**Kick-off: four-axis cantilever Cartesian robot**

Our customer supplies automation units to machine builders, who fit them into small assembly cells. He needs a robot that stands at a table's edge, reaches over a conveyor or pallet beside it, and lowers and turns a tool there. We expect 200 a year, built to order. It is a middle-priced product: cost counts, but so do accuracy and easy service.

**Work**
- Field at least 350 mm along the table and 300 mm outwards. Lift at least 110 mm, with the tool's mounting face reaching 90 mm below the table top. Turning at least 270° each way.
- Payload 2 kg at full pace, 5 kg at most.
- 1 m/s on both horizontal axes, 0.5 m/s vertically. With 2 kg, 300 mm in half a second; half a turn in half a second with 0.01 kg m².
- Repeatability 0.02 mm.

**Space**
- 950 mm along the edge, moving parts and sockets included.
- Base strip 350 mm wide; nothing may sweep out behind it.
- 400 mm above the table; 35 kg at most.

**Connections**
- Grippers have four M3 screws on a 23.5 mm circle, a 3 mm pin on the same circle, and a central recess 17 mm wide and 12 mm deep. They need two 4 mm air lines.
- The builder's cabinet holds the drives: 230 V, 800 W of motors in all, and 24 V. Its leads must unplug at the base.
- Some builders can bolt the robot down from below, others only from above.

**Safety and surroundings**
- If power fails, 5 kg must not sink.
- A horizontal axis that overruns at full speed must be caught.
- Earthing to IEC 60204-1.
- Indoors, behind a guard, dry dust, 5 to 40 °C.

We are a machining and assembly shop. Our tumbler takes no long parts, so their edges cost hand time. Any die or mould must pay for itself at this volume.

---

**What 5 kg at arm's length asks**

I measure x outwards from the base's centre line and heights from the table top. The stroke is 400 × 350 × 125 mm, which leaves room to shift a fixture. The tool line runs from x = 137 to 487 mm.

- Overhang: 9.2 kg of head, shaft and payload at 487 mm, plus about 10.5 kg of arm near 230 mm, give 9.81 × (9.2 × 0.487 + 10.5 × 0.23) ≈ 68 N m on the X carriage.
- Pace: 300 mm in 0.5 s at 1 m/s needs 5 m/s².
- Vertical: 5.7 kg of payload and shaft weigh 56 N.

**Layout**

1. **A fixed arm with a travelling head.** A ram that slides out would retract over 300 mm behind the base, where nothing may sweep. The X module lies on the table. Its carriage bears an adapter and a beam, with the Y module bolted on edge to the beam's front.

2. **Ball screws, not long belts, on X and Y.** A belt axis is cheaper, but its stretch under thrust reaches the tool. A 16 mm screw of 20 mm lead gives 3,000 × 20 / 60 = 1,000 mm/s; a 10 mm lead would give half. With a 13 mm core and a 627 mm span, X's safe speed is about 15.1 × 10⁷ × 13 / 627² = 5,000 rpm.

3. **Motors folded back beside the modules.** In line, Y's motor would reach about 100 mm behind the centre line, into the X cable chain. A 1:1 belt, 15 mm wide, joins motor and screw.

4. **One hollow shaft that lifts and turns.** A turning unit on a Z slide would add its 650 g motor to the lifted mass and flex its cables. Instead, a 16 mm screw-spline shaft runs through two rotary nuts. Less than 0.7 kg moves besides the payload. The price is that the Z motor must follow every turn of R to hold the height.

**Guides and structure**

5. **Four guide blocks a module.** X has size 15 rails 66 mm apart: 68 / 0.066 / 2 ≈ 0.5 kN a block, and about 0.6 kN with the weight, against several kN for bought blocks. Y has size 12 rails 62 mm apart. The head's moment there is about 13 N m, or 0.1 kN a block.

6. **A closed beam, 33 × 135 mm.** Its two 3 mm walls alone give 1.23 × 10⁶ mm⁴. From the carriage's edge, 90 N at the far end bends it about 0.03 mm. The head hangs about 0.2 m in front, and I estimate that the twist lowers the tool by another 0.1 mm; this is to be tested.

7. **Dowels carry the accuracy.** Each pair meets one hole and one slot, so their spacing may scatter. The slots are 0.02 mm over nominal and the pins 0.01 mm, which leaves 0.01 mm of play. Under the beam the pins stand 335 mm apart, and the play turns into 0.015 mm at the tool. On the carriage they stand only 109 mm apart, and it turns into 0.05 mm. Both are fixed once the screws are tight, so they affect squareness and not repeatability.

8. **Both nut seats in one block.** The head frame has two decks, and their 48 mm seats are bored in one set-up, so the nuts share an axis.

**What each axis needs and has**

Screws and belts are taken at 90%.

| Axis | Need | Motor | Rated |
|---|---|---|---|
| X | (20 kg moved + 8 kg equivalent for rotating parts) × 5 = 140 N, plus friction | 400 W | 360 N |
| Y | (8 + 7) × 5 = 75 N, plus friction | 200 W | 180 N |
| Z | 56 N held | 100 W, 32:40 belt, 16 mm lead | 140 N, 640 mm/s |
| R | 0.01 × 50 rad/s² = 0.5 N m | 100 W, two belts, 10:1 | 2.9 N m, limited to 857°/s |

The masses are estimates. At peak torque R's belts pull 112 N and 300 N. At 20 N per mm of width, 9 and 20 mm belts bear 180 and 400 N.

**Stopping and holding**

9. **Brakes on Z and R.** With Z's nut held, a free R would let the shaft spiral down. Holding 56 N takes 0.11 N m at the Z motor.

10. **Buffers on X and Y.** Limits trip 1 mm past the stroke; urethane buffers follow at 8 to 10 mm. On X, 23 kg at 1 m/s is 11.5 J, plus about 4 J in the rotating parts. The buffer takes 16 J, which on estimated masses isn't shown to be enough even if the drive no longer pushes. At its peak of 3 × 360 = 1,080 N the drive adds about 9 J over the 8 mm squeeze, 24.5 J in all; on Y, 9 J and another 4.5 J meet a buffer for 10 J. Before release both axes need stronger buffers, sized with a margin for the moving parts and the peak thrust together. Thicker ones don't fit where these sit, so they must take some of the 50 mm by which each stroke exceeds the brief. The end blocks need a firmer hold too. If the buffers' push rises evenly, stopping 24.5 J in 8 mm peaks at 2 × 24.5 / 0.008 = 6,100 N. On X this acts 50 mm above the block's seat, about 300 N m, and the four M5 screws in the foot stand only 7 and 23 mm from the edge over which the block tips. Alone, the inner two would bear 300 / 0.023 / 2 ≈ 6,500 N each, and a stainless M5 yields at about 6.4 kN. The blocks' hold and the buffers have to be worked out together. The model doesn't have these changes yet: it still shows the weaker buffers, the blocks' weaker hold and the full stroke.

11. **A threaded cap behind Z's top collar.** I estimate 2.6 kN when 5 kg runs on to the lower stop at full speed, and only 1.4 kN of clamp grip. A nut on the shaft's M16 × 1 end therefore backs the collar. The rubber ring lies on a fixed 4 mm steel plate, so the blow misses the turning pulley.

**Making 200 a year**

- Bodies, covers, tables, beam, trays and sensor rails: 6063 extrusions. Only seats and mating faces are milled. Long pieces have outer edges broken by machine; hollow mouths and the covers' sawn ends are done by hand.
- Blocks, slides, adapter, head frame and plate: milled 6061.
- Belt cases, wiring box with its lid, and cable cover: laser-cut, bent 5052.
- Retainers, spacers, countershaft, collar, cap and coupling: turned.
- Head shell: moulded ABS. Its one slide shuts the open back; I expect it to cost less than printing, mould included.
- Cable clamp: sintered PA12, since nine grooves of four widths would take long to mill.
- Bought: motors, screws, rotary nuts, rails, bearings, belts, sensors, chains and sockets.

**Cables**

The cabinet's leads plug into a box at the base's motor end. Motor, encoder and sensor cables, earth and two air tubes run through the X chain. The head's lines go on through the Y chain. Y's bend radius of 61 mm is ten times the thickest cable. A clamp holds the head's lines above the Y motor's cables.

**Assembly and service**

1. Screw rails to the bodies and run on the blocks. Lower in each screw with its end blocks and bearings.
2. Fit the slide. With the carriage at the fixed bearing, tighten the nut bracket last, so that the nut finds its own line.
3. Fit motor, belt and sensors. Close X, after bolting it down if access is only from above.
4. Join adapter and beam, set them on X, then bolt on and close Y.
5. Build and run the head on the bench; mount it with four M5 screws. Then fit the bottom cover, the top collar with its cap, and the tool coupling; the collar's clamp is tightened after the cap has drawn it up.
6. Fit trays, chains and cables, then the shell.

For service the shell lifts off after four screws, past the chain bracket. Slots, and wide screw holes under the Z motor, let every belt be tensioned.

**Check against the brief**

- Field and lift: met, 400 × 350 × 125 mm; the stronger buffers must leave 350 × 300 mm of the field. The tool face reaches 108 mm below the table. For this over the whole field the table must end before x = 117 mm, even with a tool no wider than the 40 mm coupling, so the X motor overhangs the edge.
- Turning: met, 360° each way.
- Payload and pace: met by calculation; to be tested.
- Speeds: met, 1,000 mm/s on X and Y, 640 mm/s on Z.
- Repeatability 0.02 mm: not shown. The play of nuts and belts and the screws' growth in warming must be added up, and preloaded nuts chosen if needed; then to be tested.
- Length along the edge: met, 858 mm between the buffers' first contact and the sockets.
- Base strip: met, 294 mm with screw heads, with nothing behind it.
- Height: met, 362 mm with the shaft at its upper stop.
- Mass: met by estimate, 26 to 30 kg with cables; to be weighed.
- Gripper: met. The M3 and pin holes lie on the 23.5 mm circle; the 16 mm shaft's end stands 9 mm into the 17 × 12 mm recess.
- Air: two unions under the head, which don't turn with the tool. Whether loose tubes follow a full turn each way is to be tested.
- Supply: met, 800 W at 230 V, with plug-in leads.
- Bolting from below: met. From above: only with X open, so its cover, its table and the arm have to be fitted at the builder's site; the customer is still to be asked whether that suits.
- Power failure: Z and R have brakes, but it isn't shown that Z's brake bears the 0.11 N m of point 9, nor how far the shaft drops before it shuts; to be worked out, then tested.
- Overrun: not met while the drive still pushes, and not shown on X even when it doesn't (point 10); to be tested with the stronger buffers.
- Earthing: wires reach base, arm and head; continuity to be tested.
- Temperature: not shown. I estimate 24 K of rise in the head with both motors at their rating, so 64 °C at 40 °C outside; servo motors are commonly rated for 40 °C. The rise at real duty must be set against their derating, and a fan added if needed; then to be tested at 40 °C.
- Cost: not costed. Quotes must show that the nine extrusion dies and the shell's mould pay for themselves before they are ordered.

Weak spots still open: the slots beside the covers are open, so blocks and nuts rely on their wipers; unless the makers confirm these for dry dust, the slots need brush seals. X and Y have no brakes; their run-on after a power failure is to be calculated. A full-speed Z crash loads the guides and the head plate far above duty, and they must be checked afterwards. Before release that load must be compared with their strength, and the stop rings softened if it is too high.

design.py (build123d, millimetres) builds the pieces and their assembly, and ends with product, the parts list, where each made piece names the folder of its shop programs. Its other words: bodies: what moves as one, the first standing still; joins: how the copies of a body hold; joints: a tree, each at 0 in the pose drawn; stops: copies that meet at the end of a range; loops: pins that close a linkage; couples: gears, screws, belts and cables; cables: drawn only; order: each copy with the way it comes from, and how far; show: about six seconds of the product at work; stands: false if it is held, hung or bolted down; mounted: what a wall, door or bench holds; yearly: how many are made in a year; spec: the ratings, loads, sizes and flows of such a product; drives: what moves each axis; tools: tool points with their payload. Part 1 of 4:

FILE: design.py
"""Four-axis cantilever Cartesian robot: two covered ball-screw modules (X, Y) and a lifting, turning head (Z, R)."""

import math
from collections import defaultdict
from typing import NamedTuple

from build123d import *


UP, DOWN, RIGHT, LEFT, REAR, FRONT = (0, 0, 1), (0, 0, -1), (1, 0, 0), (-1, 0, 0), (0, 1, 0), (0, -1, 0)
SIDES = (-1, 1)
STANDING, HANGING = (Align.CENTER, Align.CENTER, Align.MIN), (Align.CENTER, Align.CENTER, Align.MAX)
LEAD_IN = 0.5
DOWEL_SLOT = (1, 0.02)  # a dowel's slot is so much longer and wider than its nominal size

# ---------------------------------------------------------------- standard sizes
PITCH = {2: 0.4, 3: 0.5, 4: 0.7, 5: 0.8, 6: 1.0}  # ISO metric coarse
CLEAR = {2: 2.4, 3: 3.4, 4: 4.5, 5: 5.5, 6: 6.6}
COUNTERBORE = {2: 4.2, 3: 6, 4: 7.5, 5: 9, 6: 10.5}
CAP_HEAD = {2: 3.8, 3: 5.5, 4: 7, 5: 8.5, 6: 10}  # ISO 4762
KEY = {2: 1.5, 3: 2.5, 4: 3, 5: 4, 6: 5}
BUTTON_HEAD, SUNK_HEAD = 1.9, 2.24  # times the thread: ISO 7380, ISO 10642
KEYWAY = {2: (1.2, 1, 28), 3: (1.8, 1.4, 14), 5: (3, 2.3, 14)}  # DIN 6885 by width: depth in shaft and hub, length
STANDARDS = {"Cap": "ISO4762", "Button": "ISO7380", "Countersunk": "ISO10642", "Set": "ISO4026"}


class Guide(NamedTuple):
    """A profile rail and its block."""
    name: str
    width: float
    height: float
    pitch: float
    screw: int
    screw_length: float
    sink: float
    block: tuple  # width, length, top above the rail's seat
    gap: float  # under the block
    holes: tuple  # across, along
    thread: float
    grams: tuple  # rail a metre, block


class Plug(NamedTuple):
    name: str
    size: tuple  # width, length, height
    bevel: float
    screws: tuple  # along its length
    spigot: tuple  # width, length, place; no kind fits the socket of another
    shift: float  # from the middle of the motor's side


class Servo(NamedTuple):
    """An AC servo motor: the shaft points along +z from the flange's face."""
    name: str
    frame: float
    flange: float
    pilot: tuple  # diameter, height
    circle: float
    screw: int
    notch: float
    shaft: tuple  # diameter, length
    key: tuple  # width, where it begins
    lengths: tuple  # stator, brake, encoder cap
    plugs: tuple  # power, encoder: (plug, depth behind the flange, side, lead's way)
    grams: int


class Pulley(NamedTuple):
    """A timing pulley: hub first, from z = 0. Each drive has one flange on either side of its belt, on different pulleys, so that the endless belt slides on."""
    teeth: int
    pitch: float
    face: float
    bore: float = 0
    key: float = 0
    hub: tuple = (0, 0)  # diameter, length
    flanges: tuple = (0, 0)  # diameters, at the hub's side and the far one
    screw: tuple = ()  # on the key: thread, length, height
    material: str = "aluminium 6061-T6"

    @property
    def radius(self):
        return self.teeth * self.pitch / (2 * math.pi) - TOOTH[self.pitch][0]

    @property
    def start(self):
        """Where its teeth begin."""
        return self.hub[1] + PULLEY_FLANGE

    @property
    def length(self):
        return self.start + self.face + PULLEY_FLANGE * bool(self.flanges[1])


class Socket(NamedTuple):
    """A circular panel socket with a square flange."""
    body: float
    flange: float
    holes: float
    x: float  # its place in the wiring box
    pin: float
    rings: tuple  # of pins about the middle one: circle, count
    leading: int  # earth pins, which stand longer


TOOTH_FORM = {3: "3GT", 5: "HTD 5M"}
TOOTH = {3: (0.38, 1.9, 1.14, 0.25), 5: (0.57, 3.3, 2.1, 0.45)}  # pitch line above the tips, groove's width and depth, radius at the tips
BELT_BACK, PULLEY_FLANGE, FLAT = 1.2, 1, 0.5
POWER_PLUG = Plug("Power plug", (26, 26, 14), 7, (-9.5, 9.5), (14, 7, 0), -4)
ENCODER_PLUG = Plug("Encoder plug", (20, 26, 10), 6, (-9.5, 9.5), (9, 9, 0), -4)
SMALL_POWER_PLUG = Plug("Small power plug", (13, 18, 8), 2, (-5.5,), (10, 5, 3), 0)  # with the brake's two contacts
SMALL_PLUG = Plug("Small plug", (12, 16, 8), 2, (-4.5,), (7, 7, 2.5), 0)  # for the encoder
SPIGOT_DEPTH, PLUG_GRIP = 2.5, 4.5


def servo_60(watts, stator, grams):
    return Servo(f"AC servo motor {watts} W 200 V 3000 rpm, 60 frame, absolute encoder", 60, 7, (50, 3), 70, 5, 10, (14, 30), (5, 13), (stator, 0, 4),
                 ((POWER_PLUG, stator - 41, 1, REAR), (ENCODER_PLUG, stator - 10, 1, REAR)), grams)


def servo_40(brake, plugs, grams):
    return Servo("AC servo motor 100 W 200 V 3000 rpm, 40 frame, absolute encoder" + (", 24 V brake" if brake else ""), 40, 4, (30, 2.5), 46, 4, 7.7, (8, 25), (3, 8), (60, brake, 22), plugs, grams)


# ---------------------------------------------------------------- the two linear modules
# A module's frame: x across, y from its free end toward its motor, z up from its base.
class Module(NamedTuple):
    name: str
    half: float  # half the width of body and carriage
    wall_top: float
    lip: float
    side_lines: tuple
    end: float  # of the body
    cover_half: float
    skirt: float  # the cover's lower edge, its shoulder and its crown
    eave: float
    crown: float
    crease: float
    cover_screw: float
    cap_screw: tuple
    guide: Guide
    rail_x: float
    seat: float
    void: tuple  # outer side and top of the hollow under each rail
    bolts: tuple  # along the floor
    carriage: float  # its length, and its middle as drawn
    at: float
    travel: tuple  # the working stroke
    buffer: tuple  # diameter and height of its axis
    pad: float
    wing: float  # underside of the slide's wings, and floor of the slot under the cover's edge
    slot: float
    deck: tuple  # half width, top
    pocket: tuple  # round the ball nut
    split: float  # between slide and table
    table: float
    row: float  # of the table's holes
    table_screws: tuple  # thread, length, places
    mount: tuple  # thread, places
    dowel: tuple  # diameter, length, place, how far it stands out of the table
    bracket_screw: tuple  # length, how deep its head lies
    motor: Servo
    offset: float  # from screw to motor
    sensor_rail: tuple  # from, to, its screws
    flag: float


X = Module("X", half=60, wall_top=48, lip=9, side_lines=(), end=643, cover_half=49.5, skirt=60, eave=68, crown=78, crease=34, cover_screw=20, cap_screw=(55.5, 20),
           guide=Guide("EGR15U", 15, 12.5, 60, 4, 16, 5.3, (34, 56.8, 24), 4.5, (26, 26), 5, (1250, 150)), rail_x=33, seat=18, void=(46, 11), bolts=tuple(range(60, 600, 100)),
           carriage=204, at=464, travel=(-340, 60), buffer=(20, 54), pad=49.5, wing=49.5, slot=59, deck=(40.5, 66), pocket=(88, 84), split=66, table=84, row=54.5, table_screws=(4, 20, (-93, -45, 30, 70)),
           mount=(6, (-10, 93)), dowel=(5, 30, 10, 5), bracket_screw=(16, 4.5), motor=servo_60(400, 101, 1250), offset=110, sensor_rail=(8, 570, (39, 270, 495)), flag=10)
Y = Module("Y", half=51, wall_top=45, lip=5, side_lines=(32, 37), end=522, cover_half=41, skirt=54, eave=58, crown=65, crease=33, cover_screw=28, cap_screw=(46, 8),
           guide=Guide("MGN12", 12, 8, 25, 3, 10, 4.5, (27, 34.7, 13), 3, (20, 15), 3, (650, 35)), rail_x=31, seat=21, void=(37, 15), bolts=(195, 380, 470),
           carriage=134, at=287, travel=(-200, 150), buffer=(16, 51.5), pad=44, wing=46, slot=53, deck=(30, 58), pocket=(52, 52), split=60, table=70, row=45.5, table_screws=(3, 12, (-54, 0, 54)),
           mount=(5, (-30, 30)), dowel=(4, 20, -15, 4), bracket_screw=(10, 1.5), motor=servo_60(200, 81, 850), offset=100, sensor_rail=(5, 487, (39, 267, 405)), flag=15)

CAP = 3  # the end cap's thickness; the body begins behind it
FLOOR, SOLE, WALL, CHANNEL, RIB, SHOULDER, BOLT_X = 5, 3, 5, 23, 4, 1.5, 15  # inside of the body
BASE_X, BASE_DOWEL, SPOT_FACE = 53, (6, (110, 510)), (13, 1.5)  # X is bolted and pinned from below, or bolted from inside on washers
COVER, EAVE_R, COVER_GAP, GROOVE = 2, 4, 1, (1.5, 0.4)
SKIRT_PLAY = 0.4  # the cover lies on the end blocks' crowns; each of its skirts clears them by this
TABLE_PAD, TABLE_RECESS, TABLE_LINES = 13, 0.6, (0.4, 0.62)
AXIS_Z, SCREW_D, LEAD = 32, 16, 20  # rolled ball screw
FIXED_BEARING, FLOAT_BEARING = (12, 28, 8, 17.1), (10, 26, 8, 15.1)  # 7001 and 6000: bore, outside, width, inner ring
NUT_D, NUT_LENGTH, NUT_FLANGE, NUT_CIRCLE, NUT_Y = 28, 55, (48, 40, 10), 38, 9.5  # DIN 69051 flange, g6 body
BRACKET, BRACKET_TOP, BRACKET_SCREWS = (44, 29, 39.5), 52.5, (16, (-7, -15.5))
SLIDE_ROOF, DATUM, POCKET_R, BLOCK_SCREW = 47, (2.5, 2), 5.5, 16  # the datum is a shoulder for one rail's blocks
SET_BACK, BUFFER_NOTCH = 12, (3, 16)  # under the cover the slide is shorter than its table, which leaves 16 to 18 of overtravel
SUPPORT, END_FLANGE, END_PLUG = 12, 9, 12
END_SEAT, END_SEAT_R = (23.5, 40, 4.5), 8.5  # half width, length and floor of an end block's seat, milled with the rail seats
END_PLAY = 0.1  # on each side of the foot in that seat: its four countersunk screws centre it
FOOT, FOOT_TOP, FOOT_SCREWS = 30, 16, (14, (7, 23))  # an end block's foot
BEARING_FLOOR, RETAINER, RETAINER_CIRCLE, SPACER = -9, (46, 23, 4), 37, (16.5, 6.5)
NIP = 0.2  # the retainer stands off by this, so that it clamps the outer rings
LOCKNUT = (19, 22, 7)  # across flats and corners, length
PULLEY_Y, PORT, PLATE_SCREWS = 21, (8, 9), (32, (20, 40))
BUFFER_LENGTH, BUFFER_TIP, BUFFER_STUD = 25, 3, (5, 8)  # urethane 90 Shore A; squeezed by a third it takes the full speed, 16 J on X and 10 J on Y
MOTOR_PLATE, TENSION = 8, 3
CASE_WIDTH, CASE_OVER, CASE_SCREW, CASE_GAP, SHEET = 62, 42, 20, 0.4, 1.5
CASE_POST = (-42, 32)  # place and length of the standoff behind the case's back
CASE_DEPTH = MOTOR_PLATE + CASE_POST[1] + SHEET
SCREW_PULLEY = Pulley(24, 5, 16, 10, 3, (30, 8), (0, 42), (4, 6, 4))
MOTOR_PULLEY = SCREW_PULLEY._replace(bore=14, key=5, flanges=(42, 0))
MODULE_BELT, KEY_START = 15, 1
SENSOR_RAIL, RAIL_WALL, RAIL_SLOT, RAIL_Z = 17, 2, 6, 10
FORK, FORK_GAP, FORK_SCREW, HOME_GAP, OVERRUN = (13.6, 7, 16), 6, -7.3, 21, 1
FLAG_LENGTH, FLAG_T, FLAG_REACH, FLAG_Z, FLAG_SCREW_Z = 20, 1.5, 9, (35, 48, 61), 56  # it keeps a limit tripped through the overtravel

# ---------------------------------------------------------------- arm
TRAY, TRAY_PITCH, TRAY_VOID, TRAY_SLOT, TRAY_LIP = (80, 15), 30, (11.5, 9.5), 5.5, 2.5
TRAY_WALL, TRAY_ACCESS = (TRAY[0] - TRAY_VOID[0]) / 2 - TRAY_PITCH, 11
X_TRAY, X_TRAY_SCREWS = 775, (80, 330, 580)  # length
BEAM_X, BEAM_Y, BEAM_SECTION, BEAM_LEDGE = (-61, 398), 512, (33, 135), (9, 13)
BEAM_WALL, BEAM_WEB, BEAM_FLOOR, BEAM_BAND = 3, 107, 10, 9
ADAPTER, ADAPTER_Y, ADAPTER_FILLET = 12, (444, 566), 16
BEAM_Z = X.table + ADAPTER
BEAM_BACK = BEAM_Y + BEAM_SECTION[0]
BEAM_SCREWS, BEAM_DOWEL, BEAM_DOWELS, LEAD_HOLE = (-35, 35, 110, 200, 290, 375), (5, 12), (0, 335), (62, 219.5, 12)
ARM_TIP, ARM_Z = 574, BEAM_Z + BEAM_LEDGE[1] + Y.half
Y_TRAY_X, Y_TRAY_TOP, Y_TRAY_SCREWS = (-61, 480), 151, (-45, 15, 245, 380)
COVER_X, COVER_TOP, COVER_GROMMETS = (-5, 265), 200, ((12, 605), (45, 572))
COVER_SCREWS, COVER_FLANGE, COVER_SHEET, BUSH_NOTCH = (100, 220), 15, 2, 16  # the notch in the flange clears the lead bush
BOX_AT, BOX_SIZE, BOX_LIP = (-X.half - TRAY[0] / 2, 640, TRAY[1]), (78, 130, 60), 14
BOX_SLOT, BOX_GROMMET, BOX_SCREWS = (56, 18), (72, 37), (22, 104)
POWER_SOCKET = Socket(28, 33.3, 27, -17, 1.6, ((9.5, 8), (18.5, 14)), 5)  # shell 18
SIGNAL_SOCKET = Socket(22, 29, 23, 18.5, 0.8, ((4.6, 6), (9.2, 12), (13.8, 18)), 0)  # shell 14
SOCKET_Z, SOCKET_DEPTH, SOCKET_FLANGE, UNION_AT, UNION_LENGTH = 38, 18, 2.5, (20, 13), 21
X_EARTH, ARM_EARTH_X, HEAD_EARTH, LUG, TOOTHED = (625, 37), 5, (15, 255), (0.8, 7.5, 7), 0.5  # earth screws, ring terminal, its washer
GROMMET, GROMMET_WALL = 24, 2.5
CLIP_BASE, CLIP_ROOM, CLIP_X, CLIP_Z = (20, 20, 1.5), (11, 6), (15, 75), 50  # for the X motor's cables, on its belt case
BOARD, BOARD_HOLES, BOARD_PLUGS, BOARD_TRUNK = (70, 32, 1.6), (31, 12), [(x, 9) for x in range(-20, 21, 10)], (15, -10)
BOX_BOARD_Y, ARM_BOARD_AT, STANDOFF, CLINCH, CLINCH_HOLE = 66, (55, 176), 10, 6, 4.2

# ---------------------------------------------------------------- head
# The head's frame: the shaft is the z axis, heights are from the bench.
HEAD_AT, HEAD_R, HEAD_BACK, HEAD_BOTTOM, HEAD_TOP = (ARM_TIP - Y.at, 320), 42, 122, 107, 328
NOSE_TOP, NOSE_SLOPE, NOSE_HOLE, TOWER_Y, TOWER_BEVEL, SHELL_WALL, SHELL_EDGE = 221, 16, 42, 63, (42, 38), 2.5, 2
DRAFT = 0.55  # the shell's upright walls lean in for the mould
SHELL_ROOT, RIB_ROOT = 0.8, (SHELL_WALL / 2, 0.7)  # inside radii: under the roofs, and before and behind a rib, where the head plate's edge lies close
SHELL_SCREWS, SHELL_RIB = (33.5, (235, 275)), (30, 38.6, 3, 228)
INNER = 38  # half width of what the shell hides
PLATE, PLATE_HALF, PLATE_Z, TONGUE, NOTCH = 8, 37, (108, 286), (-37, 20), (-28, 11, 302.5)
INLETS, OUTLETS = (36, 4, range(30, 87, 8)), (60, 8, (-21, -9, 3), 255)  # cooling air comes in through the bottom cover and leaves through the head plate
FRAME_Z, WINDOW_Y, WINDOW_Z, WINDOW_R, FRAME_SCREWS = (120, 176), (-33.5, 104), (128, 167), 6.5, (24, (136, 160))
FRAME_POST = 28  # width of the post that ties the decks at the nose; its edges are 1.8 thick
FRAME_BACK = HEAD_BACK - PLATE
POST_RELIEF = (-INNER - WINDOW_R, WINDOW_Y[0] + 2 * WINDOW_R)  # beside the post the window runs out through the nose
QUILL, QUILL_Z, QUILL_LEAD, SPLINE = (16, 10), (-29, 321), 16, (1.5, 8.5)
Z_OVERTRAVEL = 4  # between each end of the working stroke and its stop ring
RING, RING_FLANGE, RING_CIRCLE, ROTARY_NUT, NUT_SPIGOT, NUT_SCREWS = (48, 17), (64, 6), 56, 32, (18, 5), 26
SPLINE_NUT_Z, SPLINE_NOSE, SCREW_NUT_Z = (76, 132), 31, (148, 186)
INDEX_FLAG, NUT_GRIP, NUT_RECESS = (42, 31.5, 16, 1), 6, 36  # the Z flag's disc is also its pulley's flange
HEAD_BELT, R_BELT = 9, 20  # 3GT bears 20 N a mm of width; at the peak R asks 112 N of the first and 300 N of the second
Z_MOTOR_Y, COUNTER_Y, R_MOTOR_Y = 49.4, 51.6, 91.4  # centres for stock belts of 207, 228 and 195
Z_MOTOR = servo_40(27, ((SMALL_POWER_PLUG, 77, -1, REAR), (SMALL_PLUG, 94, -1, REAR)), 650)
R_MOTOR = servo_40(27, ((SMALL_POWER_PLUG, 45, -1, DOWN), (SMALL_PLUG, 98, 1, DOWN)), 650)  # braked too, or the shaft would spiral down through the held screw nut
Z_MOTOR_PULLEY = Pulley(32, 3, 10, 8, 3, (20, 7), (34, 0), (3, 4, 3.5))
Z_PULLEY = Pulley(40, 3, HEAD_BELT + 0.5)
R_MOTOR_PULLEY = Pulley(18, 3, 10, 8, 3, (18, 7), (21, 0), (3, 3, 3.5), "steel C45")
COUNTER_WHEEL = Pulley(54, 3, 10, 8, 2, flanges=(54, 0))  # an end screw clamps wheel and pinion against the shaft's collar
COUNTER_PINION = Pulley(18, 3, 21, 8, 2, flanges=(21, 0), material="steel C45")
R_PULLEY = Pulley(60, 3, R_BELT + 0.5)
PULLEY_GAP = 7.5  # from a head motor's flange to its pulley
BRIDGE_X, BRIDGE_Y, BRIDGE_Z, BRIDGE_FOOT, BRIDGE_SCREWS, BRIDGE_SEAT = (18.5, 23.5, 36), (42, 66), (206, 212), 7, (30, (48, 60)), 42
STOP_PLATE, STOP_POST, STOP_POSTS = (4, 27), 22, ((-32.5, 14), (32.5, 14), (0, -35.2))  # thickness and rear edge
POST_FLATS, STOP_POST_FLATS = 5.5, 5  # the slim standoffs can be turned beside the screw nut's flange
R_PLATE, R_PLATE_EARS, R_PLATE_SCREW = 5, (36, 18, 4), 29
COUNTER_BEARING, COUNTER_RIM, HOUSING, HOUSING_Z, HOUSING_SCREW = (8, 16, 5, 10.6), (18, 1.1), (48, 22, 4), (116, 130), 17.5  # flanged 688
COUNTER_COLLAR, COUNTER_ENDS, COUNTER_KEY, END_WASHER = (10, 132.5), (112.5, 165), 136, (4.3, 12, 1.6)
COUNTER_WINDOW, PINION_HOLE = 46, 25
TUBE_HOLES = (30, 77, LEAD_HOLE[2])
INDEX_AT, INDEX_SENSOR, INDEX_SPOT, INDEX_GAP = (25.5, 32), (6, 25, 6, 19), 2.5, 1  # it senses through one side, near its nose, and reaches 1.6
INDEX_POST, INDEX_SHELF = 12, (9.5, 70, 3.2)
BOTTOM_COVER, COVER_POSTS = 2, ((31, 42), (17, 93))
COLLAR, COLLAR_SCREW, COLLAR_TURN, COLLAR_CAP, CAP_CIRCLE = (36, 9), (12.5, 4), 15, (41, 10), 28
CAP_THREAD = (1, 11.5)  # pitch and length of the M16 x 1 (ISO 261) on the quill's top end
COUPLING, COUPLING_Z, COUPLING_SCREWS, COUPLING_TURN, SLIT = (40, 31), (-20, 5, 27), (13.5, 5.5, (11, 21)), -33, 2.5
TOOL_CIRCLE, STOP_RING = 23.5, (40, 19, 8)
TOOL_PIN, COUPLING_SET_LENGTH, QUILL_FLAT = (3, 4), 12, (16, 6)  # the tool's locating hole; the coupling's set screw, and height and length of its flat

# ---------------------------------------------------------------- cable chains
LINK_PITCH, LINK_WIDTH, LINK_HEIGHT, LINK_CHEEK, LINK_PLAY = 35, 60, 35, 3, 0.2
LINK_BAR, LINK_PIN, LINK_HORN, LINK_SWING = (19, (18, 11), 3.5), (10, 1.6, 3.5), 8, (-0.5, 34)
END_FOOT, END_LENGTH, END_PLATE, END_SCREW = 18, 50, 4, 36
TIE_X, TIE, TIE_HALF, SHELF, SHELF_Z = -23, (3.6, 1), 22.9, 8, (-6, -3)  # the cables' strain relief
CHAIN_BRACKET, Y_BRACKET_X, Y_BRACKET_TIP = 3, (-35, 10), 101
POWER_D, CORD, TUBE, LEAD_D = 6, 4.5, 4, 2.5  # motor cables, signal cables, air tubes, single leads
X_LANES = {"trunk": CORD, "R power": POWER_D, "air 1": TUBE, "Z power": POWER_D, "Y power": POWER_D, "Y encoder": CORD, "Z encoder": CORD, "air 2": TUBE, "R encoder": CORD}
Y_LANES = {"earth": LEAD_D, "R power": POWER_D, "air 1": TUBE, "R index": LEAD_D, "Z power": POWER_D, "Z encoder": CORD, "Z index": LEAD_D, "air 2": TUBE, "R encoder": CORD}
CLAMP, CLAMP_Y, CLAMP_WALL, CLAMP_POST, CLAMP_NIP = (9, 9), 179, 1.5, (5.5, 5), 0.2  # it holds the head's cables up; its post's width, and the lanes before it


class Chain(NamedTuple):
    name: str
    start: tuple  # the moving end's pin
    way: tuple  # toward the loop
    straight: float
    radius: float
    links: int


X_CHAIN = Chain("X", (BOX_AT[0], 530, Y_TRAY_TOP + CHAIN_BRACKET + END_FOOT), FRONT, 228, (Y_TRAY_TOP + CHAIN_BRACKET - TRAY[1]) / 2, 20)
Y_CHAIN = Chain("Y", (309, BEAM_BACK + TRAY[0] / 2, 291), RIGHT, 107, (291 - Y_TRAY_TOP - END_FOOT) / 2, 11)
Y_BRACKET_Z = Y_CHAIN.start[2] + END_FOOT


# ================================================================ features
class Holes(NamedTuple):
    """A pattern of like holes that begin at spots. kind: drilled, reamed, slotted, tapped, counterbored or countersunk; the last three are sized by their thread."""
    kind: str
    size: float
    into: tuple
    depth: float
    spots: list
    through: bool = True
    sink: float = 0
    point: float = 0.36  # the drill's cone under a blind hole, in radii
    along: tuple = RIGHT  # a slot's long way

    @property
    def drill(self):
        return {"drilled": self.size, "reamed": self.size, "slotted": self.size}.get(self.kind) or (self.size - PITCH[self.size] if self.kind == "tapped" else CLEAR[self.size])

    @property
    def drill_depth(self):
        return self.depth + (0 if self.through else 2 * PITCH[self.size] if self.kind == "tapped" else 1 if self.kind == "reamed" else 0)

    def seats(self, lift=0):
        """Where the screws' heads bear."""
        way = Vector(self.into)
        return [Plane(Vector(spot) + way * (self.sink - lift), z_dir=-way).location for spot in self.spots]


def turned(*outline):
    """A solid of revolution about z, from (radius, z) corners."""
    with BuildPart() as part:
        with BuildSketch(Plane.XZ):
            Polygon(*outline, align=None)
        revolve(axis=Axis.Z)
    return part.part


def dowel_seats(name, size, into, depth, spots, through=True):
    """What takes two dowels that are pressed into another piece: a reamed hole, and a slot that points at it, so that their distance may scatter"""
    first, second = spots
    return {name: Holes("reamed", size, into, depth, [first], through),
            f"{name}'s slot": Holes("slotted", size, into, depth, [second], through, along=tuple((Vector(second) - Vector(first)).normalized()))}


def dowel_slots(h):
    """The mouths of a slotted pattern."""
    with BuildSketch(*[Plane(spot, x_dir=h.along, z_dir=h.into) for spot in h.spots]) as face:
        SlotOverall(h.size + DOWEL_SLOT[0], h.size + DOWEL_SLOT[1])
    return face.sketch


def bore(*patterns):
    """Cuts hole patterns into the part that is being built."""
    for h in patterns:
        if h.kind == "slotted":
            extrude(dowel_slots(h), h.depth, dir=h.into, mode=Mode.SUBTRACT)
            continue
        r, wide = h.drill / 2, h.size / 2
        if h.kind == "counterbored":
            mouth = [(COUNTERBORE[h.size] / 2, 0), (COUNTERBORE[h.size] / 2, -h.sink), (r, -h.sink)]
        elif h.kind == "countersunk":
            mouth = [(SUNK_HEAD * wide, 0), (r, r - SUNK_HEAD * wide)]
        elif h.kind == "tapped":
            mouth = [(wide, 0), (wide, -h.depth), (r, -h.depth)]
        else:
            mouth = [(r, 0)]
        wall = [] if h.kind == "tapped" and h.through else [(r, -h.drill_depth)]
        tool = turned((0, 0), *mouth, *wall, (0, -h.drill_depth - (0 if h.through else h.point * r)))
        with Locations(*h._replace(sink=0).seats()):
            add(tool, mode=Mode.SUBTRACT)


def lead_in(d, at, into=DOWN):
    """Chamfers the mouth of a bore."""
    cone = turned((0, 0), (d / 2 + LEAD_IN, 0), (d / 2 - LEAD_IN, -2 * LEAD_IN), (0, -2 * LEAD_IN))
    with Locations(Plane(at, z_dir=-Vector(into))):
        add(cone, mode=Mode.SUBTRACT)


def across(y):
    """The section plane at y; its normal points to the front."""
    return Plane.XZ.offset(-y)


def circle_of(d, count=4, start=45):
    return [(d / 2 * math.cos(a), d / 2 * math.sin(a)) for a in (math.radians(start + k * 360 / count) for k in range(count))]


def keyseat(d, wide, start):
    """Cuts a closed keyseat into the -y side of a shaft along z."""
    deep, _, long = KEYWAY[wide]
    with BuildSketch(across(deep - d / 2)) as face:
        with Locations((0, start + long / 2)):
            SlotOverall(long, wide, rotation=90)
    extrude(face.sketch, wide, mode=Mode.SUBTRACT)


def packed(lanes, gap):
    """The middle of each cable, counted from the side of the first."""
    sizes = list(lanes.values())
    return {name: sum(sizes[:k]) + k * gap + sizes[k] / 2 for k, name in enumerate(lanes)}


def outline(*corners):
    """A face from (x, y) or (x, y, radius) corners."""
    with BuildSketch() as face:
        area = sum(a[0] * b[1] - a[1] * b[0] for a, b in zip(corners, corners[1:] + corners[:1]))
        Polygon(*[c[:2] for c in (corners if area > 0 else corners[::-1])], align=None)
        for x, y, radius in (c for c in corners if len(c) == 3):
            fillet(face.vertices().sort_by_distance((x, y, 0))[0], radius)
    return face.sketch


def symmetric(*corners):
    """The same from its right half."""
    return outline(*corners, *[(-c[0], *c[1:]) for c in reversed(corners)])


def folded(t, *line):
    """The section of a sheet of thickness t along its middle line; square bends of inner radius t."""
    points, left, right = [Vector(p) for p in line], [], []
    for k, p in enumerate(points):
        a = (p - points[k - 1]).normalized() if k else Vector()
        b = (points[k + 1] - p).normalized() if k < len(points) - 1 else Vector()
        side, turn = Vector(0, 0, 1).cross(a + b) * t / 2, round(a.cross(b).Z)
        left.append(((p + side).X, (p + side).Y, *([t * (3 - turn) / 2] if turn else [])))
        right.append(((p - side).X, (p - side).Y, *([t * (3 + turn) / 2] if turn else [])))
    return outline(*right, *left[::-1])


# ================================================================ module pieces
def crown_radius(m):
    rise = m.crown - m.eave
    return (m.cover_half ** 2 + rise ** 2) / (2 * rise)


def arch(m, inset, bottom, play=0):
    """All that lies under the cover's outer face, or under a face inset from it, down to bottom; play comes off each side."""
    radius = crown_radius(m)
    with BuildSketch() as face:
        with Locations((0, m.crown - radius)):
            Circle(radius - inset)
        with Locations((0, bottom)):
            Rectangle(2 * (m.cover_half - inset - play), m.crown, align=(Align.CENTER, Align.MIN), mode=Mode.INTERSECT)
        fillet(face.vertices().group_by(Axis.Y)[-1], EAVE_R - inset)
    return face.sketch


def end_outline(m, inset, root, play=0):
    """The outline of the whole module, seen from its end."""
    with BuildSketch() as face:
        add(symmetric((m.half, 0, 1), (m.half, m.wall_top, 3)))
        add(arch(m, inset, AXIS_Z, play))
        fillet([v for v in face.vertices() if abs(v.Y - m.wall_top) < 0.01 and abs(v.X) < m.cover_half + 0.01], root)
    return face.sketch


def rail_span(m):
    start = CAP + SUPPORT + 2
    count = int((m.end - start - 10) / m.guide.pitch) + 1
    margin = min(m.guide.pitch, m.end - start - 4 - (count - 1) * m.guide.pitch) / 2
    return start, start + 2 * margin + (count - 1) * m.guide.pitch, [start + margin + k * m.guide.pitch for k in range(count)]


def body_section(m):
    shelf, inner, lip = m.seat + SHOULDER, m.half - WALL, m.half - m.lip
    ribs = [(lip, m.wall_top, 1), (lip, m.wall_top - 4, 1), (inner, m.wall_top - 7, 1), (inner, shelf + 9, 1), (lip, shelf + 6, 1), (lip, shelf, 1)]
    with BuildSketch() as face:
        add(symmetric((m.half, 0, 1), (m.half, m.wall_top, 3), *(ribs if m.lip > WALL else [(inner, m.wall_top, 1), (inner, shelf, 1)]), (CHANNEL, shelf), (CHANNEL, FLOOR, 0.4)))
        with Locations(*[(s * (CHANNEL + RIB + m.void[0]) / 2, (SOLE + m.void[1]) / 2) for s in SIDES]):
            RectangleRounded(m.void[0] - CHANNEL - RIB, m.void[1] - SOLE, 1.5, mode=Mode.SUBTRACT)
        if m.side_lines:
            with Locations(*[(s * m.half, z) for s in SIDES for z in m.side_lines]):
                Rectangle(2 * GROOVE[1], GROOVE[0], mode=Mode.SUBTRACT)
    return face.sketch


def foot_spots(m, z):
    """The screws of the support block, and those of the bearing block."""
    return [[(s * FOOT_SCREWS[0], end + way * y, z) for s in SIDES for y in FOOT_SCREWS[1]] for end, way in ((CAP, 1), (m.end, -1))]


def body_holes(m):
    holes = {
        "rails": Holes("tapped", m.guide.screw, DOWN, m.seat - m.void[1], [(s * m.rail_x, y, m.seat) for s in SIDES for y in rail_span(m)[2]]),
        "bolts": Holes("drilled", CLEAR[6], DOWN, FLOOR, [(s * BOLT_X, y, FLOOR) for s in SIDES for y in m.bolts]),
        "blocks": Holes("countersunk", 5, UP, END_SEAT[2], sum(foot_spots(m, 0), [])),
        "cap": Holes("tapped", 3, REAR, 8, [(s * m.cap_screw[0], CAP, m.cap_screw[1]) for s in SIDES], False),
        "ports": Holes("tapped", 5, FRONT, 14, [(s * (m.half - PORT[0]), m.end, PORT[1]) for s in SIDES], False),
        "sensor rail": Holes("tapped", 3, LEFT, 5.5, [(m.half, y, RAIL_Z + SENSOR_RAIL / 2) for y in m.sensor_rail[2]], False)}
    if m is X:
        holes["tray"] = Holes("tapped", 4, RIGHT, 9, [(-m.half, y, TRAY[1] / 2) for y in X_TRAY_SCREWS], False)
        holes["earth"] = Holes("tapped", 4, RIGHT, WALL, [(-m.half, *X_EARTH)])
        holes["base"] = Holes("tapped", 6, UP, 12, [(s * BASE_X, y, 0) for s in SIDES for y in m.bolts], False)
        holes["base dowels"] = Holes("reamed", BASE_DOWEL[0], UP, 10, [(BASE_X, y, 0) for y in BASE_DOWEL[1]], False)
        holes["spot faces"] = Holes("drilled", SPOT_FACE[0], DOWN, SPOT_FACE[1], holes["bolts"].spots, False, point=0)
    return holes


def module_body(m):
    with BuildPart() as part:
        extrude(across(m.end) * body_section(m), m.end - CAP)
        with Locations((0, m.end / 2, m.seat)):  # both rail seats, each with its datum shoulder
            Box(2 * m.rail_x + m.guide.width, m.end, 2 * SHOULDER, align=STANDING, mode=Mode.SUBTRACT)
        with BuildSketch(Plane.XY.offset(END_SEAT[2])):
            with Locations((0, CAP), (0, m.end)):
                RectangleRounded(2 * END_SEAT[0], 2 * END_SEAT[1], END_SEAT_R)
        extrude(amount=m.seat, mode=Mode.SUBTRACT)
        bore(*body_holes(m).values())
    return part.part


def cover_section(m):
    radius = crown_radius(m)
    with BuildSketch() as face:
        add(arch(m, 0, m.skirt))
        add(arch(m, COVER, AXIS_Z), mode=Mode.SUBTRACT)
        with Locations(*[(s * m.crease, m.crown - radius + math.sqrt(radius ** 2 - m.crease ** 2) + 1 - GROOVE[1]) for s in SIDES]):
            Circle(1, mode=Mode.SUBTRACT)
    return face.sketch


def crown_holes(m, y, inset, kind, size, depth, through):
    """A pair of holes square to the cover's curve."""
    radius = crown_radius(m)
    ways = [Vector(s * m.cover_screw, 0, math.sqrt(radius ** 2 - m.cover_screw ** 2)) / radius for s in SIDES]
    return [Holes(kind, size, tuple(-way), depth, [tuple(Vector(0, y, m.crown - radius) + way * (radius - inset))], through) for way in ways]


def cover_holes(m):
    """The heads lie flush, for the table passes over them in its overtravel."""
    return [h for y in (CAP + SUPPORT / 2, m.end + END_FLANGE / 2 - 0.5) for h in crown_holes(m, y, 0, "countersunk", 3, COVER + 0.5, True)]


def module_cover(m):
    with BuildPart() as part:
        extrude(across(m.end + END_FLANGE) * cover_section(m), m.end + END_FLANGE - CAP)
        bore(*cover_holes(m))
    return part.part


def cap_holes(m):
    return Holes("countersunk", 3, REAR, CAP, [(s * m.cap_screw[0], 0, m.cap_screw[1]) for s in SIDES])


def end_cap(m):
    with BuildPart() as part:
        extrude(across(CAP) * end_outline(m, 0, 1.5), CAP)
        bore(cap_holes(m))
    return part.part


def plug_section(top, radius):
    """What of an end block lies in the body's seat."""
    return symmetric((END_SEAT[0] - END_PLAY, END_SEAT[2], 1), (END_SEAT[0] - END_PLAY, top, radius))


def foot_holes(m, k):
    return Holes("tapped", 5, UP, 13, foot_spots(m, END_SEAT[2])[k], False)


def support_holes(m):
    return [Holes("tapped", BUFFER_STUD[0], FRONT, SUPPORT, [(0, CAP + SUPPORT, m.buffer[1])]), foot_holes(m, 0), *crown_holes(m, CAP + SUPPORT / 2, COVER, "tapped", 3, 7.5, False)]


def support_block(m):
    """Holds the screw's floating bearing, a buffer and the cover's free end."""
    with BuildPart() as part:
        with BuildSketch(across(CAP + SUPPORT)) as face:
            add(arch(m, COVER, AXIS_Z, SKIRT_PLAY))
            add(plug_section(m.buffer[1], 1))
            fillet([v for v in face.vertices() if abs(v.Y - AXIS_Z) < 0.01], 5.5)
            with Locations((0, AXIS_Z)):
                Circle(FLOAT_BEARING[1] / 2, mode=Mode.SUBTRACT)
        extrude(amount=SUPPORT)
        extrude(across(CAP + FOOT) * plug_section(FOOT_TOP, 1), FOOT - SUPPORT)
        lead_in(FLOAT_BEARING[1], (0, CAP + SUPPORT, AXIS_Z), FRONT)
        bore(*support_holes(m))
    return part.part


def bearing_block_holes(m):
    face = m.end + END_FLANGE
    left, right = crown_holes(m, m.end + END_FLANGE / 2 - 0.5, COVER, "tapped", 3, 7.5, False)
    return {"ports": Holes("counterbored", 5, FRONT, END_FLANGE, [(s * (m.half - PORT[0]), face, PORT[1]) for s in SIDES], sink=5.5),
            "plate": Holes("tapped", 4, FRONT, END_FLANGE, [(s * PLATE_SCREWS[0], face, z) for s in SIDES for z in PLATE_SCREWS[1]]),
            "retainer": Holes("tapped", 3, FRONT, 7.5, [(x, face, AXIS_Z + z) for x, z in circle_of(RETAINER_CIRCLE)], False),
            "buffer": Holes("tapped", BUFFER_STUD[0], REAR, BUFFER_STUD[1] + 1.5, [(0, m.end - END_PLUG, m.buffer[1])], False),
            "floor": foot_holes(m, 1), "left": left, "right": right}


def bearing_block(m):
    """Closes the body's motor end and holds the pair of angular-contact bearings and a buffer."""
    face = m.end + END_FLANGE
    with BuildPart() as part:
        extrude(across(face) * end_outline(m, COVER, 5.5, SKIRT_PLAY), END_FLANGE)
        extrude(across(m.end) * plug_section(m.buffer[1] + m.buffer[0] / 2 + 0.5, 3), END_PLUG)
        extrude(across(m.end - END_PLUG) * plug_section(FOOT_TOP, 1), FOOT - END_PLUG)
        with Locations(Plane((0, face, AXIS_Z), z_dir=FRONT)):
            Cylinder(FIXED_BEARING[1] / 2, END_FLANGE - BEARING_FLOOR, align=STANDING, mode=Mode.SUBTRACT)
            Cylinder(RETAINER[1] / 2, END_FLANGE + END_PLUG, align=STANDING, mode=Mode.SUBTRACT)
        lead_in(FIXED_BEARING[1], (0, face, AXIS_Z), FRONT)
        bore(*bearing_block_holes(m).values())
    return part.part


RETAINER_SPIGOT = END_FLANGE - BEARING_FLOOR - 2 * FIXED_BEARING[2] + NIP
RETAINER_HOLES = Holes("drilled", CLEAR[3], DOWN, RETAINER[2], [(x, y, RETAINER[2]) for x, y in circle_of(RETAINER_CIRCLE)])


def make_retainer():
    outer, inner, t, spigot, c = RETAINER[0] / 2, RETAINER[1] / 2, RETAINER[2], FIXED_BEARING[1] / 2 - 0.05, LEAD_IN
    with BuildPart() as part:
        add(turned((inner, -RETAINER_SPIGOT), (spigot - c, -RETAINER_SPIGOT), (spigot, c - RETAINER_SPIGOT), (spigot, 0), (outer, 0), (outer, t - c), (outer - c, t), (inner, t)))
        bore(RETAINER_HOLES)
    return part.part


def make_spacer():
    outer, inner, c = SPACER[0] / 2, FIXED_BEARING[0] / 2 + 0.05, 0.3
    return turned((inner, 0), (outer, 0), (outer, SPACER[1] - c), (outer - c, SPACER[1]), (inner + c, SPACER[1]), (inner, SPACER[1] - c))


def case_ends(m):
    return -m.half, m.offset + CASE_OVER


def case_screws(m, inset, kind, size, depth, through):
    return Holes(kind, size, LEFT, depth, [(case_ends(m)[1] - inset, m.end + END_FLANGE + MOTOR_PLATE / 2, AXIS_Z + s * CASE_SCREW) for s in SIDES], through)


def motor_plate_holes(m):
    face = m.end + END_FLANGE + MOTOR_PLATE
    return [Holes("drilled", CLEAR[4], FRONT, MOTOR_PLATE, [(s * PLATE_SCREWS[0], face, z) for s in SIDES for z in PLATE_SCREWS[1]]),
            Holes("tapped", 3, FRONT, MOTOR_PLATE, [(CASE_POST[0], face, AXIS_Z)]), case_screws(m, SHEET, "tapped", 3, 6, False)]


def motor_plate(m):
    near, far = case_ends(m)
    with BuildPart() as part:
        with BuildSketch(across(m.end + END_FLANGE + MOTOR_PLATE)):
            with Locations(((near + far) / 2, AXIS_Z)):
                RectangleRounded(far - near - 2 * SHEET, CASE_WIDTH - 2 * SHEET - 0.4, 2)
            with Locations((0, AXIS_Z)):  # piloted on the retainer
                Circle(RETAINER[0] / 2 + 0.1, mode=Mode.SUBTRACT)
            with Locations((m.offset, AXIS_Z)):  # the motor slides to tension the belt
                SlotCenterToCenter(TENSION, m.motor.pilot[0] + 0.2, mode=Mode.SUBTRACT)
                with Locations(*circle_of(m.motor.circle)):
                    SlotCenterToCenter(TENSION, CLEAR[5], mode=Mode.SUBTRACT)
        extrude(amount=MOTOR_PLATE)
        bore(*motor_plate_holes(m))
    return part.part


def case_holes(m):
    return [case_screws(m, 0, "drilled", CLEAR[3], SHEET, True), Holes("drilled", CLEAR[3], FRONT, SHEET, [(CASE_POST[0], m.end + END_FLANGE + CASE_DEPTH, AXIS_Z)])]


def belt_case(m):
    """A tray folded from one blank; its long sides lap over the short ones."""
    (near, far), t = case_ends(m), SHEET
    rim, back, low, high = m.end + END_FLANGE + CASE_GAP, m.end + END_FLANGE + CASE_DEPTH, AXIS_Z - CASE_WIDTH / 2, AXIS_Z + CASE_WIDTH / 2
    with BuildPart() as part:
        extrude(Plane.YZ.offset(near + 2 * t) * folded(t, (rim, low + t / 2), (back - t / 2, low + t / 2), (back - t / 2, high - t / 2), (rim, high - t / 2)), far - near - 4 * t, dir=RIGHT)
        extrude(Plane.XY.offset(low + 2 * t) * folded(t, (near + t / 2, rim), (near + t / 2, back - t / 2), (far - t / 2, back - t / 2), (far - t / 2, rim)), CASE_WIDTH - 4 * t, dir=UP)
        middle, length = (rim + back - 2 * t) / 2, back - 2 * t - rim
        with Locations(*[((near + far) / 2, middle, z) for z in (low + t / 2, high - t / 2)]):
            Box(far - near - 2 * CASE_GAP, length, t)
        with Locations(*[(x, middle, AXIS_Z) for x in (near + t / 2, far - t / 2)]):
            Box(t, length, CASE_WIDTH - 2 * t - 2 * CASE_GAP)
        bore(*case_holes(m))
    return part.part


def block_places(m):
    return [(s * m.rail_x, e * ((m.carriage - m.guide.block[1]) / 2 - SET_BACK)) for s in SIDES for e in SIDES]


def datum_x(m):
    """The inner side of the guide blocks."""
    return m.rail_x - m.guide.block[0] / 2


def dowel_spots(m, z):
    return [(s * m.row, m.dowel[2], z) for s in SIDES]


def slide_holes(m):
    g, (thread, length, places) = m.guide, m.table_screws
    seat = m.seat + g.block[2] + BLOCK_SCREW - g.thread
    feet = [(x + s * g.holes[0] / 2, y + e * g.holes[1] / 2, m.split) for x, y in block_places(m) for s in SIDES for e in SIDES]
    return {"blocks": Holes("counterbored", g.screw, DOWN, m.split - m.seat - g.block[2], feet, sink=m.split - seat),
            "bracket": Holes("counterbored", 4, DOWN, m.deck[1] - BRACKET_TOP, [(s * BRACKET_SCREWS[0], y, m.deck[1]) for s in SIDES for y in BRACKET_SCREWS[1]], sink=m.bracket_screw[1]),
            "dowels": Holes("reamed", m.dowel[0], DOWN, m.dowel[1] - m.dowel[3] - (m.table - m.split) + 0.5, dowel_spots(m, m.split), False),
            "table": Holes("tapped", thread, DOWN, 2 * thread + 0.5, [(s * m.row, y, m.split) for s in SIDES for y in places], False),
            "flag": Holes("tapped", 3, LEFT, 5.5, [(m.half, m.flag + s * FLAG_LENGTH / 4, FLAG_SCREW_Z) for s in SIDES], False)}


def slide(m):
    """The carriage's lower half: it stands on the four blocks and reaches out round both edges of the cover."""
    foot, leg, channel = m.seat + m.guide.block[2], m.cover_half + COVER_GAP, datum_x(m) - DATUM[0]
    section = symmetric((channel, SLIDE_ROOF), (channel, foot), (m.pad, foot), (m.pad, m.wing), (m.half, m.wing), (m.half, m.split), (leg, m.split), (leg, m.slot), (m.deck[0], m.slot), m.deck)
    ends = [(0, s * m.carriage / 2) for s in SIDES]
    with BuildPart() as part:
        extrude(Plane.XZ * section, m.carriage / 2, both=True)
        with Locations((channel, 0, foot)):
            Box(DATUM[0], m.carriage, DATUM[1], align=(Align.MIN, Align.CENTER, Align.MAX))
        with Locations(*ends):  # only the wings run the table's whole length
            Box(2 * m.half, 2 * SET_BACK, m.wing, align=STANDING, mode=Mode.SUBTRACT)
        with BuildSketch():
            with Locations(*ends):
                RectangleRounded(2 * leg, 2 * SET_BACK, POCKET_R)
                RectangleRounded(m.buffer[0] + 2 * BUFFER_NOTCH[0], 2 * (SET_BACK + BUFFER_NOTCH[1]), POCKET_R)
        extrude(amount=m.split, mode=Mode.SUBTRACT)
        with BuildSketch():  # room for the ball nut
            RectangleRounded(*m.pocket, POCKET_R)
        extrude(amount=BRACKET_TOP, mode=Mode.SUBTRACT)
        bore(*slide_holes(m).values())
    return part.part


def table_section(m):
    with BuildSketch() as face:
        add(symmetric((m.half, m.split, 0.8), (m.half, m.table, 0.8), (m.half - TABLE_PAD, m.table), (m.half - TABLE_PAD - TABLE_RECESS, m.table - TABLE_RECESS)))
        add(arch(m, -COVER_GAP, AXIS_Z), mode=Mode.SUBTRACT)
        with Locations(*[(s * round(m.half * f), m.table - TABLE_RECESS) for s in SIDES for f in TABLE_LINES]):
            Rectangle(2 * GROOVE[0], 2 * GROOVE[1], mode=Mode.SUBTRACT)
    return face.sketch


def table_holes(m):
    (thread, length, places), high = m.table_screws, m.table - m.split
    blind = high > 2.5 * m.mount[0]
    return {"slide": Holes("counterbored", thread, DOWN, high, [(s * m.row, y, m.table) for s in SIDES for y in places], sink=thread + 0.5),
            "mount": Holes("tapped", m.mount[0], DOWN, 2 * m.mount[0] if blind else high, [(s * m.row, y, m.table) for s in SIDES for y in m.mount[1]], not blind),
            **dowel_seats("dowel", m.dowel[0], DOWN, high, dowel_spots(m, m.table))}


def table(m):
    """The carriage's upper half: it bridges the cover."""
    with BuildPart() as part:
        extrude(Plane.XZ * table_section(m), m.carriage / 2, both=True)
        bore(*table_holes(m).values())
    return part.part


BRACKET_HOLES = [Holes("tapped", 5, FRONT, 11.5, [(x, NUT_Y, AXIS_Z + z) for x, z in circle_of(NUT_CIRCLE)], False),
                 Holes("tapped", 4, DOWN, 8.5, [(s * BRACKET_SCREWS[0], y, BRACKET_TOP) for s in SIDES for y in BRACKET_SCREWS[1]], False)]


def make_nut_bracket():
    """Its H7 bore pilots the ball nut. It floats on the slide's clearance holes, and is tightened last, with the carriage run up to the fixed bearing."""
    with BuildPart() as part:
        with BuildSketch(across(NUT_Y)):
            with Locations((0, BRACKET_TOP - BRACKET[2] / 2)):
                RectangleRounded(BRACKET[0], BRACKET[2], 2)
            with Locations((0, AXIS_Z)):
                Circle(NUT_D / 2, mode=Mode.SUBTRACT)
        extrude(amount=BRACKET[1])
        lead_in(NUT_D, (0, NUT_Y, AXIS_Z), FRONT)
        bore(*BRACKET_HOLES)
    return part.part


def sensor_rail_section():
    a, b = SENSOR_RAIL / 2, SENSOR_RAIL / 2 - RAIL_WALL
    return symmetric((a, -a, 0.8), (a, a, 0.8), (RAIL_SLOT / 2, a, 0.4), (RAIL_SLOT / 2, b, 0.4), (b, b, 0.4), (b, -b, 0.4))


def sensor_rail_holes(m):
    a = SENSOR_RAIL / 2
    return [Holes("drilled", 6, LEFT, RAIL_WALL, [(a, y, 0) for y in m.sensor_rail[2]]), Holes("drilled", CLEAR[3], LEFT, RAIL_WALL, [(RAIL_WALL - a, y, 0) for y in m.sensor_rail[2]])]


def sensor_rail(m):
    with BuildPart() as part:
        extrude(across(m.sensor_rail[1]) * sensor_rail_section(), m.sensor_rail[1] - m.sensor_rail[0])
        bore(*sensor_rail_holes(m))
    return part.part


FLAG_LINE = [(FLAG_T / 2, FLAG_Z[2]), (FLAG_T / 2, FLAG_Z[1]), (FLAG_REACH, FLAG_Z[1]), (FLAG_REACH, FLAG_Z[0])]
FLAG_HOLES = Holes("drilled", CLEAR[3], LEFT, FLAG_T, [(FLAG_T, s * FLAG_LENGTH / 4, FLAG_SCREW_Z) for s in SIDES])


def make_flag():
    with BuildPart() as part:
        extrude(Plane.XZ * folded(FLAG_T, *FLAG_LINE), FLAG_LENGTH / 2, both=True)
        bore(FLAG_HOLES)
    return part.part


def make_x_body():
    return module_body(X)


def make_y_body():
    return module_body(Y)


def make_x_cover():
    return module_cover(X)


def make_y_cover():
    return module_cover(Y)


def make_x_end_cap():
    return end_cap(X)


def make_y_end_cap():
    return end_cap(Y)


def make_x_support_block():
    return support_block(X)


def make_y_support_block():
    return support_block(Y)


def make_x_bearing_block():
    return bearing_block(X)


def make_y_bearing_block():
    return bearing_block(Y)


def make_x_motor_plate():
    return motor_plate(X)


def make_y_motor_plate():
    return motor_plate(Y)

def make_x_belt_case():
    return belt_case(X)


def make_y_belt_case():
    return belt_case(Y)


def make_x_slide():
    return slide(X)


def make_y_slide():
    return slide(Y)


def make_x_table():
    return table(X)


def make_y_table():
    return table(Y)


def make_x_sensor_rail():
    return sensor_rail(X)


def make_y_sensor_rail():
    return sensor_rail(Y)


# ================================================================ arm, trays and wiring box
def moved(holes, place, **changes):
    """A hole pattern as it lies in another frame."""
    turn = Location((0, 0, 0), place.orientation)
    into = tuple(round(v, 6) for v in (turn * Pos(holes.into)).position)
    return holes._replace(into=into, spots=[tuple(round(v, 4) for v in (place * Pos(spot)).position) for spot in holes.spots], **changes)


Y_FRAME = Plane((ARM_TIP, BEAM_Y, ARM_Z), x_dir=UP, z_dir=FRONT).location
HEAD_FRAME = Pos(*HEAD_AT, 0)
BEAM_MIDDLE = (BEAM_Y + BEAM_BACK) / 2
ADAPTER_HOLES = {
    "table": Holes("counterbored", 6, DOWN, ADAPTER, [(s * X.row, X.at + y, BEAM_Z) for s in SIDES for y in X.mount[1]], sink=6.5),
    "beam": Holes("counterbored", 6, UP, ADAPTER, [(x, BEAM_MIDDLE, X.table) for x in BEAM_SCREWS], sink=6.5),
    **dowel_seats("table dowel", X.dowel[0], UP, 7, [(s * X.row, X.at + X.dowel[2], X.table) for s in SIDES], False),
    **dowel_seats("beam dowel", BEAM_DOWEL[0], DOWN, 6, [(x, BEAM_MIDDLE, BEAM_Z) for x in BEAM_DOWELS], False)}


def make_adapter():
    (front, rear), (left, tip), edge = ADAPTER_Y, BEAM_X, BEAM_Y - BEAM_LEDGE[0]
    plan = outline((left, front, 2), (-left, front, 2), (-left, edge, ADAPTER_FILLET), (tip, edge, 1), (tip, BEAM_BACK, 1), (-left, BEAM_BACK, ADAPTER_FILLET), (-left, rear, 2), (left, rear, 2))
    with BuildPart() as part:
        extrude(Plane.XY.offset(X.table) * plan, ADAPTER)
        bore(*ADAPTER_HOLES.values())
    return part.part


def beam_section():
    """Seen from the right: y from the front face, z from the underside. The walls thicken where screws go in."""
    (deep, high), wall, band = BEAM_SECTION, BEAM_WALL, BEAM_BAND
    low, top, tray = ARM_Z - BEAM_Z - BOLT_X - 6, ARM_Z - BEAM_Z + BOLT_X + 6, Y_TRAY_TOP - TRAY[1] / 2 - BEAM_Z
    with BuildSketch() as face:
        add(outline((-BEAM_LEDGE[0], 0, 0.5), (deep, 0, 0.5), (deep, high, 1), (0, high, 1), (0, BEAM_LEDGE[1], 0.4), (-BEAM_LEDGE[0], BEAM_LEDGE[1], 1)))
        add(outline((wall, BEAM_WEB, 1), (deep - wall, BEAM_WEB, 1), (deep - wall, high - wall, 1), (wall, high - wall, 1)), mode=Mode.SUBTRACT)
        add(outline((wall, BEAM_FLOOR, 2), (deep - wall, BEAM_FLOOR, 2), (deep - wall, tray - 11, 2), (deep - band, tray - 6, 2), (deep - band, tray + 6, 2), (deep - wall, tray + 11, 2),
                    (deep - wall, BEAM_WEB - wall, 2), (wall, BEAM_WEB - wall, 2), (wall, top + 5, 2), (band, top, 2), (band, low, 2), (wall, low - 5, 2)), mode=Mode.SUBTRACT)
    return face.sketch


BEAM_PLANE = Plane((BEAM_X[0], BEAM_Y, BEAM_Z), x_dir=REAR, z_dir=RIGHT)
BEAM_HOLES = [
    Holes("tapped", 6, REAR, BEAM_BAND, [(ARM_TIP - y, BEAM_Y, ARM_Z + s * BOLT_X) for y in Y.bolts for s in SIDES]),
    Holes("drilled", LEAD_HOLE[2], REAR, BEAM_SECTION[0], [(LEAD_HOLE[0], BEAM_Y, LEAD_HOLE[1])]),
    Holes("tapped", 6, UP, BEAM_FLOOR, [(x, BEAM_MIDDLE, BEAM_Z) for x in BEAM_SCREWS]),
    Holes("reamed", BEAM_DOWEL[0], UP, BEAM_FLOOR, [(x, BEAM_MIDDLE, BEAM_Z) for x in BEAM_DOWELS]),
    Holes("tapped", 4, FRONT, BEAM_BAND, [(x, BEAM_BACK, Y_TRAY_TOP - TRAY[1] / 2) for x in Y_TRAY_SCREWS]),
    Holes("tapped", 3, FRONT, BEAM_WALL, [(ARM_BOARD_AT[0] + s * BOARD_HOLES[0], BEAM_BACK, ARM_BOARD_AT[1] + e * BOARD_HOLES[1]) for s in SIDES for e in SIDES]),
    Holes("tapped", 3, FRONT, BEAM_WALL, [(x, BEAM_BACK, COVER_TOP + COVER_FLANGE - 4.5) for x in COVER_SCREWS])]


def make_beam():
    with BuildPart() as part:
        extrude(BEAM_PLANE * beam_section(), BEAM_X[1] - BEAM_X[0])
        bore(*BEAM_HOLES)
    return part.part


def tray_section():
    with BuildSketch() as face:
        RectangleRounded(*TRAY, 1, align=(Align.CENTER, Align.MAX))
        with Locations((0, -TRAY[1] / 2)):
            with GridLocations(TRAY_PITCH, 0, 3, 1):
                RectangleRounded(*TRAY_VOID, 3.5, mode=Mode.SUBTRACT)
        a, floor = TRAY_VOID[0] / 2, -TRAY_LIP - TRAY_VOID[1]
        slot = symmetric((a, floor, 3.5), (a, -TRAY_LIP, 0.5), (TRAY_SLOT / 2, -TRAY_LIP), (TRAY_SLOT / 2, 1))
        with GridLocations(TRAY_PITCH, 0, 2, 1):
            add(slot, mode=Mode.SUBTRACT)
    return face.sketch


def tray_holes(places):
    """Each screw goes in through a wide hole and clamps only the solid wall that lies against the module or beam"""
    return [Holes("drilled", TRAY_ACCESS, RIGHT, TRAY[0] - TRAY_WALL, [(-TRAY[0] / 2, y, -TRAY[1] / 2) for y in places], False, point=0.6),
            Holes("countersunk", 4, RIGHT, TRAY_WALL, [(TRAY[0] / 2 - TRAY_WALL, y, -TRAY[1] / 2) for y in places])]


X_TRAY_HOLES = tray_holes(X_TRAY_SCREWS)
Y_TRAY_HOLES = [*tray_holes([x - Y_TRAY_X[0] for x in Y_TRAY_SCREWS]), Holes("tapped", 4, RIGHT, TRAY_WALL, [(-TRAY[0] / 2, x - Y_TRAY_X[0], -TRAY[1] / 2) for x in COVER_SCREWS])]


def tray(length, holes):
    with BuildPart() as part:
        extrude(across(length) * tray_section(), length)
        bore(*holes)
    return part.part


def make_x_tray():
    return tray(X_TRAY, X_TRAY_HOLES)


def make_y_tray():
    return tray(Y_TRAY_X[1] - Y_TRAY_X[0], Y_TRAY_HOLES)


X_BRACKET_HOLES = [
    Holes("drilled", CLEAR[4], DOWN, CHAIN_BRACKET, [(x, Y_CHAIN.start[1] + s * TRAY_PITCH / 2, CHAIN_BRACKET) for x in (-52, -24) for s in SIDES]),
    Holes("drilled", CLEAR[4], DOWN, CHAIN_BRACKET, [(X_CHAIN.start[0] + s * TRAY_PITCH / 2, X_CHAIN.start[1] + END_SCREW, CHAIN_BRACKET) for s in SIDES])]


def make_x_chain_bracket():
    left, beam, right, rear = X_CHAIN.start[0] - LINK_WIDTH / 2, BEAM_X[0] - 0.5, COVER_X[0] - 10, Y_CHAIN.start[1] + 25
    with BuildPart() as part:
        extrude(outline((left, BEAM_Y, 2), (beam, BEAM_Y, 2), (beam, BEAM_BACK + 2, 1), (right, BEAM_BACK + 2, 2), (right, rear, 2), (left, rear, 2)), CHAIN_BRACKET)
        bore(*X_BRACKET_HOLES)
    return part.part


TONGUE_SCREWS = [(x, HEAD_BACK - PLATE / 2) for x in (NOTCH[0] - 4, NOTCH[1] + 4)]
CLAMP_LANES = {name: Y_BRACKET_X[1] - CLAMP_WALL - at - CLAMP_POST[0] * (k >= CLAMP_POST[1]) for k, (name, at) in enumerate(packed(Y_LANES, 0).items())}
CLAMP_SCREW = (Y_BRACKET_X[1] - CLAMP_WALL - sum(list(Y_LANES.values())[:CLAMP_POST[1]]) - CLAMP_POST[0] / 2, CLAMP_Y)
CLAMP_HOLE = Holes("countersunk", 3, UP, CLAMP[1], [(*CLAMP_SCREW, -CLAMP[1])])
Y_BRACKET_HOLES = [
    Holes("drilled", CLEAR[4], DOWN, CHAIN_BRACKET, [(x, y, CHAIN_BRACKET) for x, y in TONGUE_SCREWS]),
    Holes("drilled", CLEAR[4], DOWN, CHAIN_BRACKET, [(Y_CHAIN.start[0] - END_SCREW - HEAD_AT[0], Y_CHAIN.start[1] - HEAD_AT[1] + s * TRAY_PITCH / 2, CHAIN_BRACKET) for s in SIDES]),
    Holes("tapped", 3, UP, CHAIN_BRACKET, [(*CLAMP_SCREW, 0)])]
Y_BRACKET_RELIEF = (1 - SHELL_RIB[0], FRAME_BACK + 0.5)  # the shell's rib rises past it when the shell is lifted off
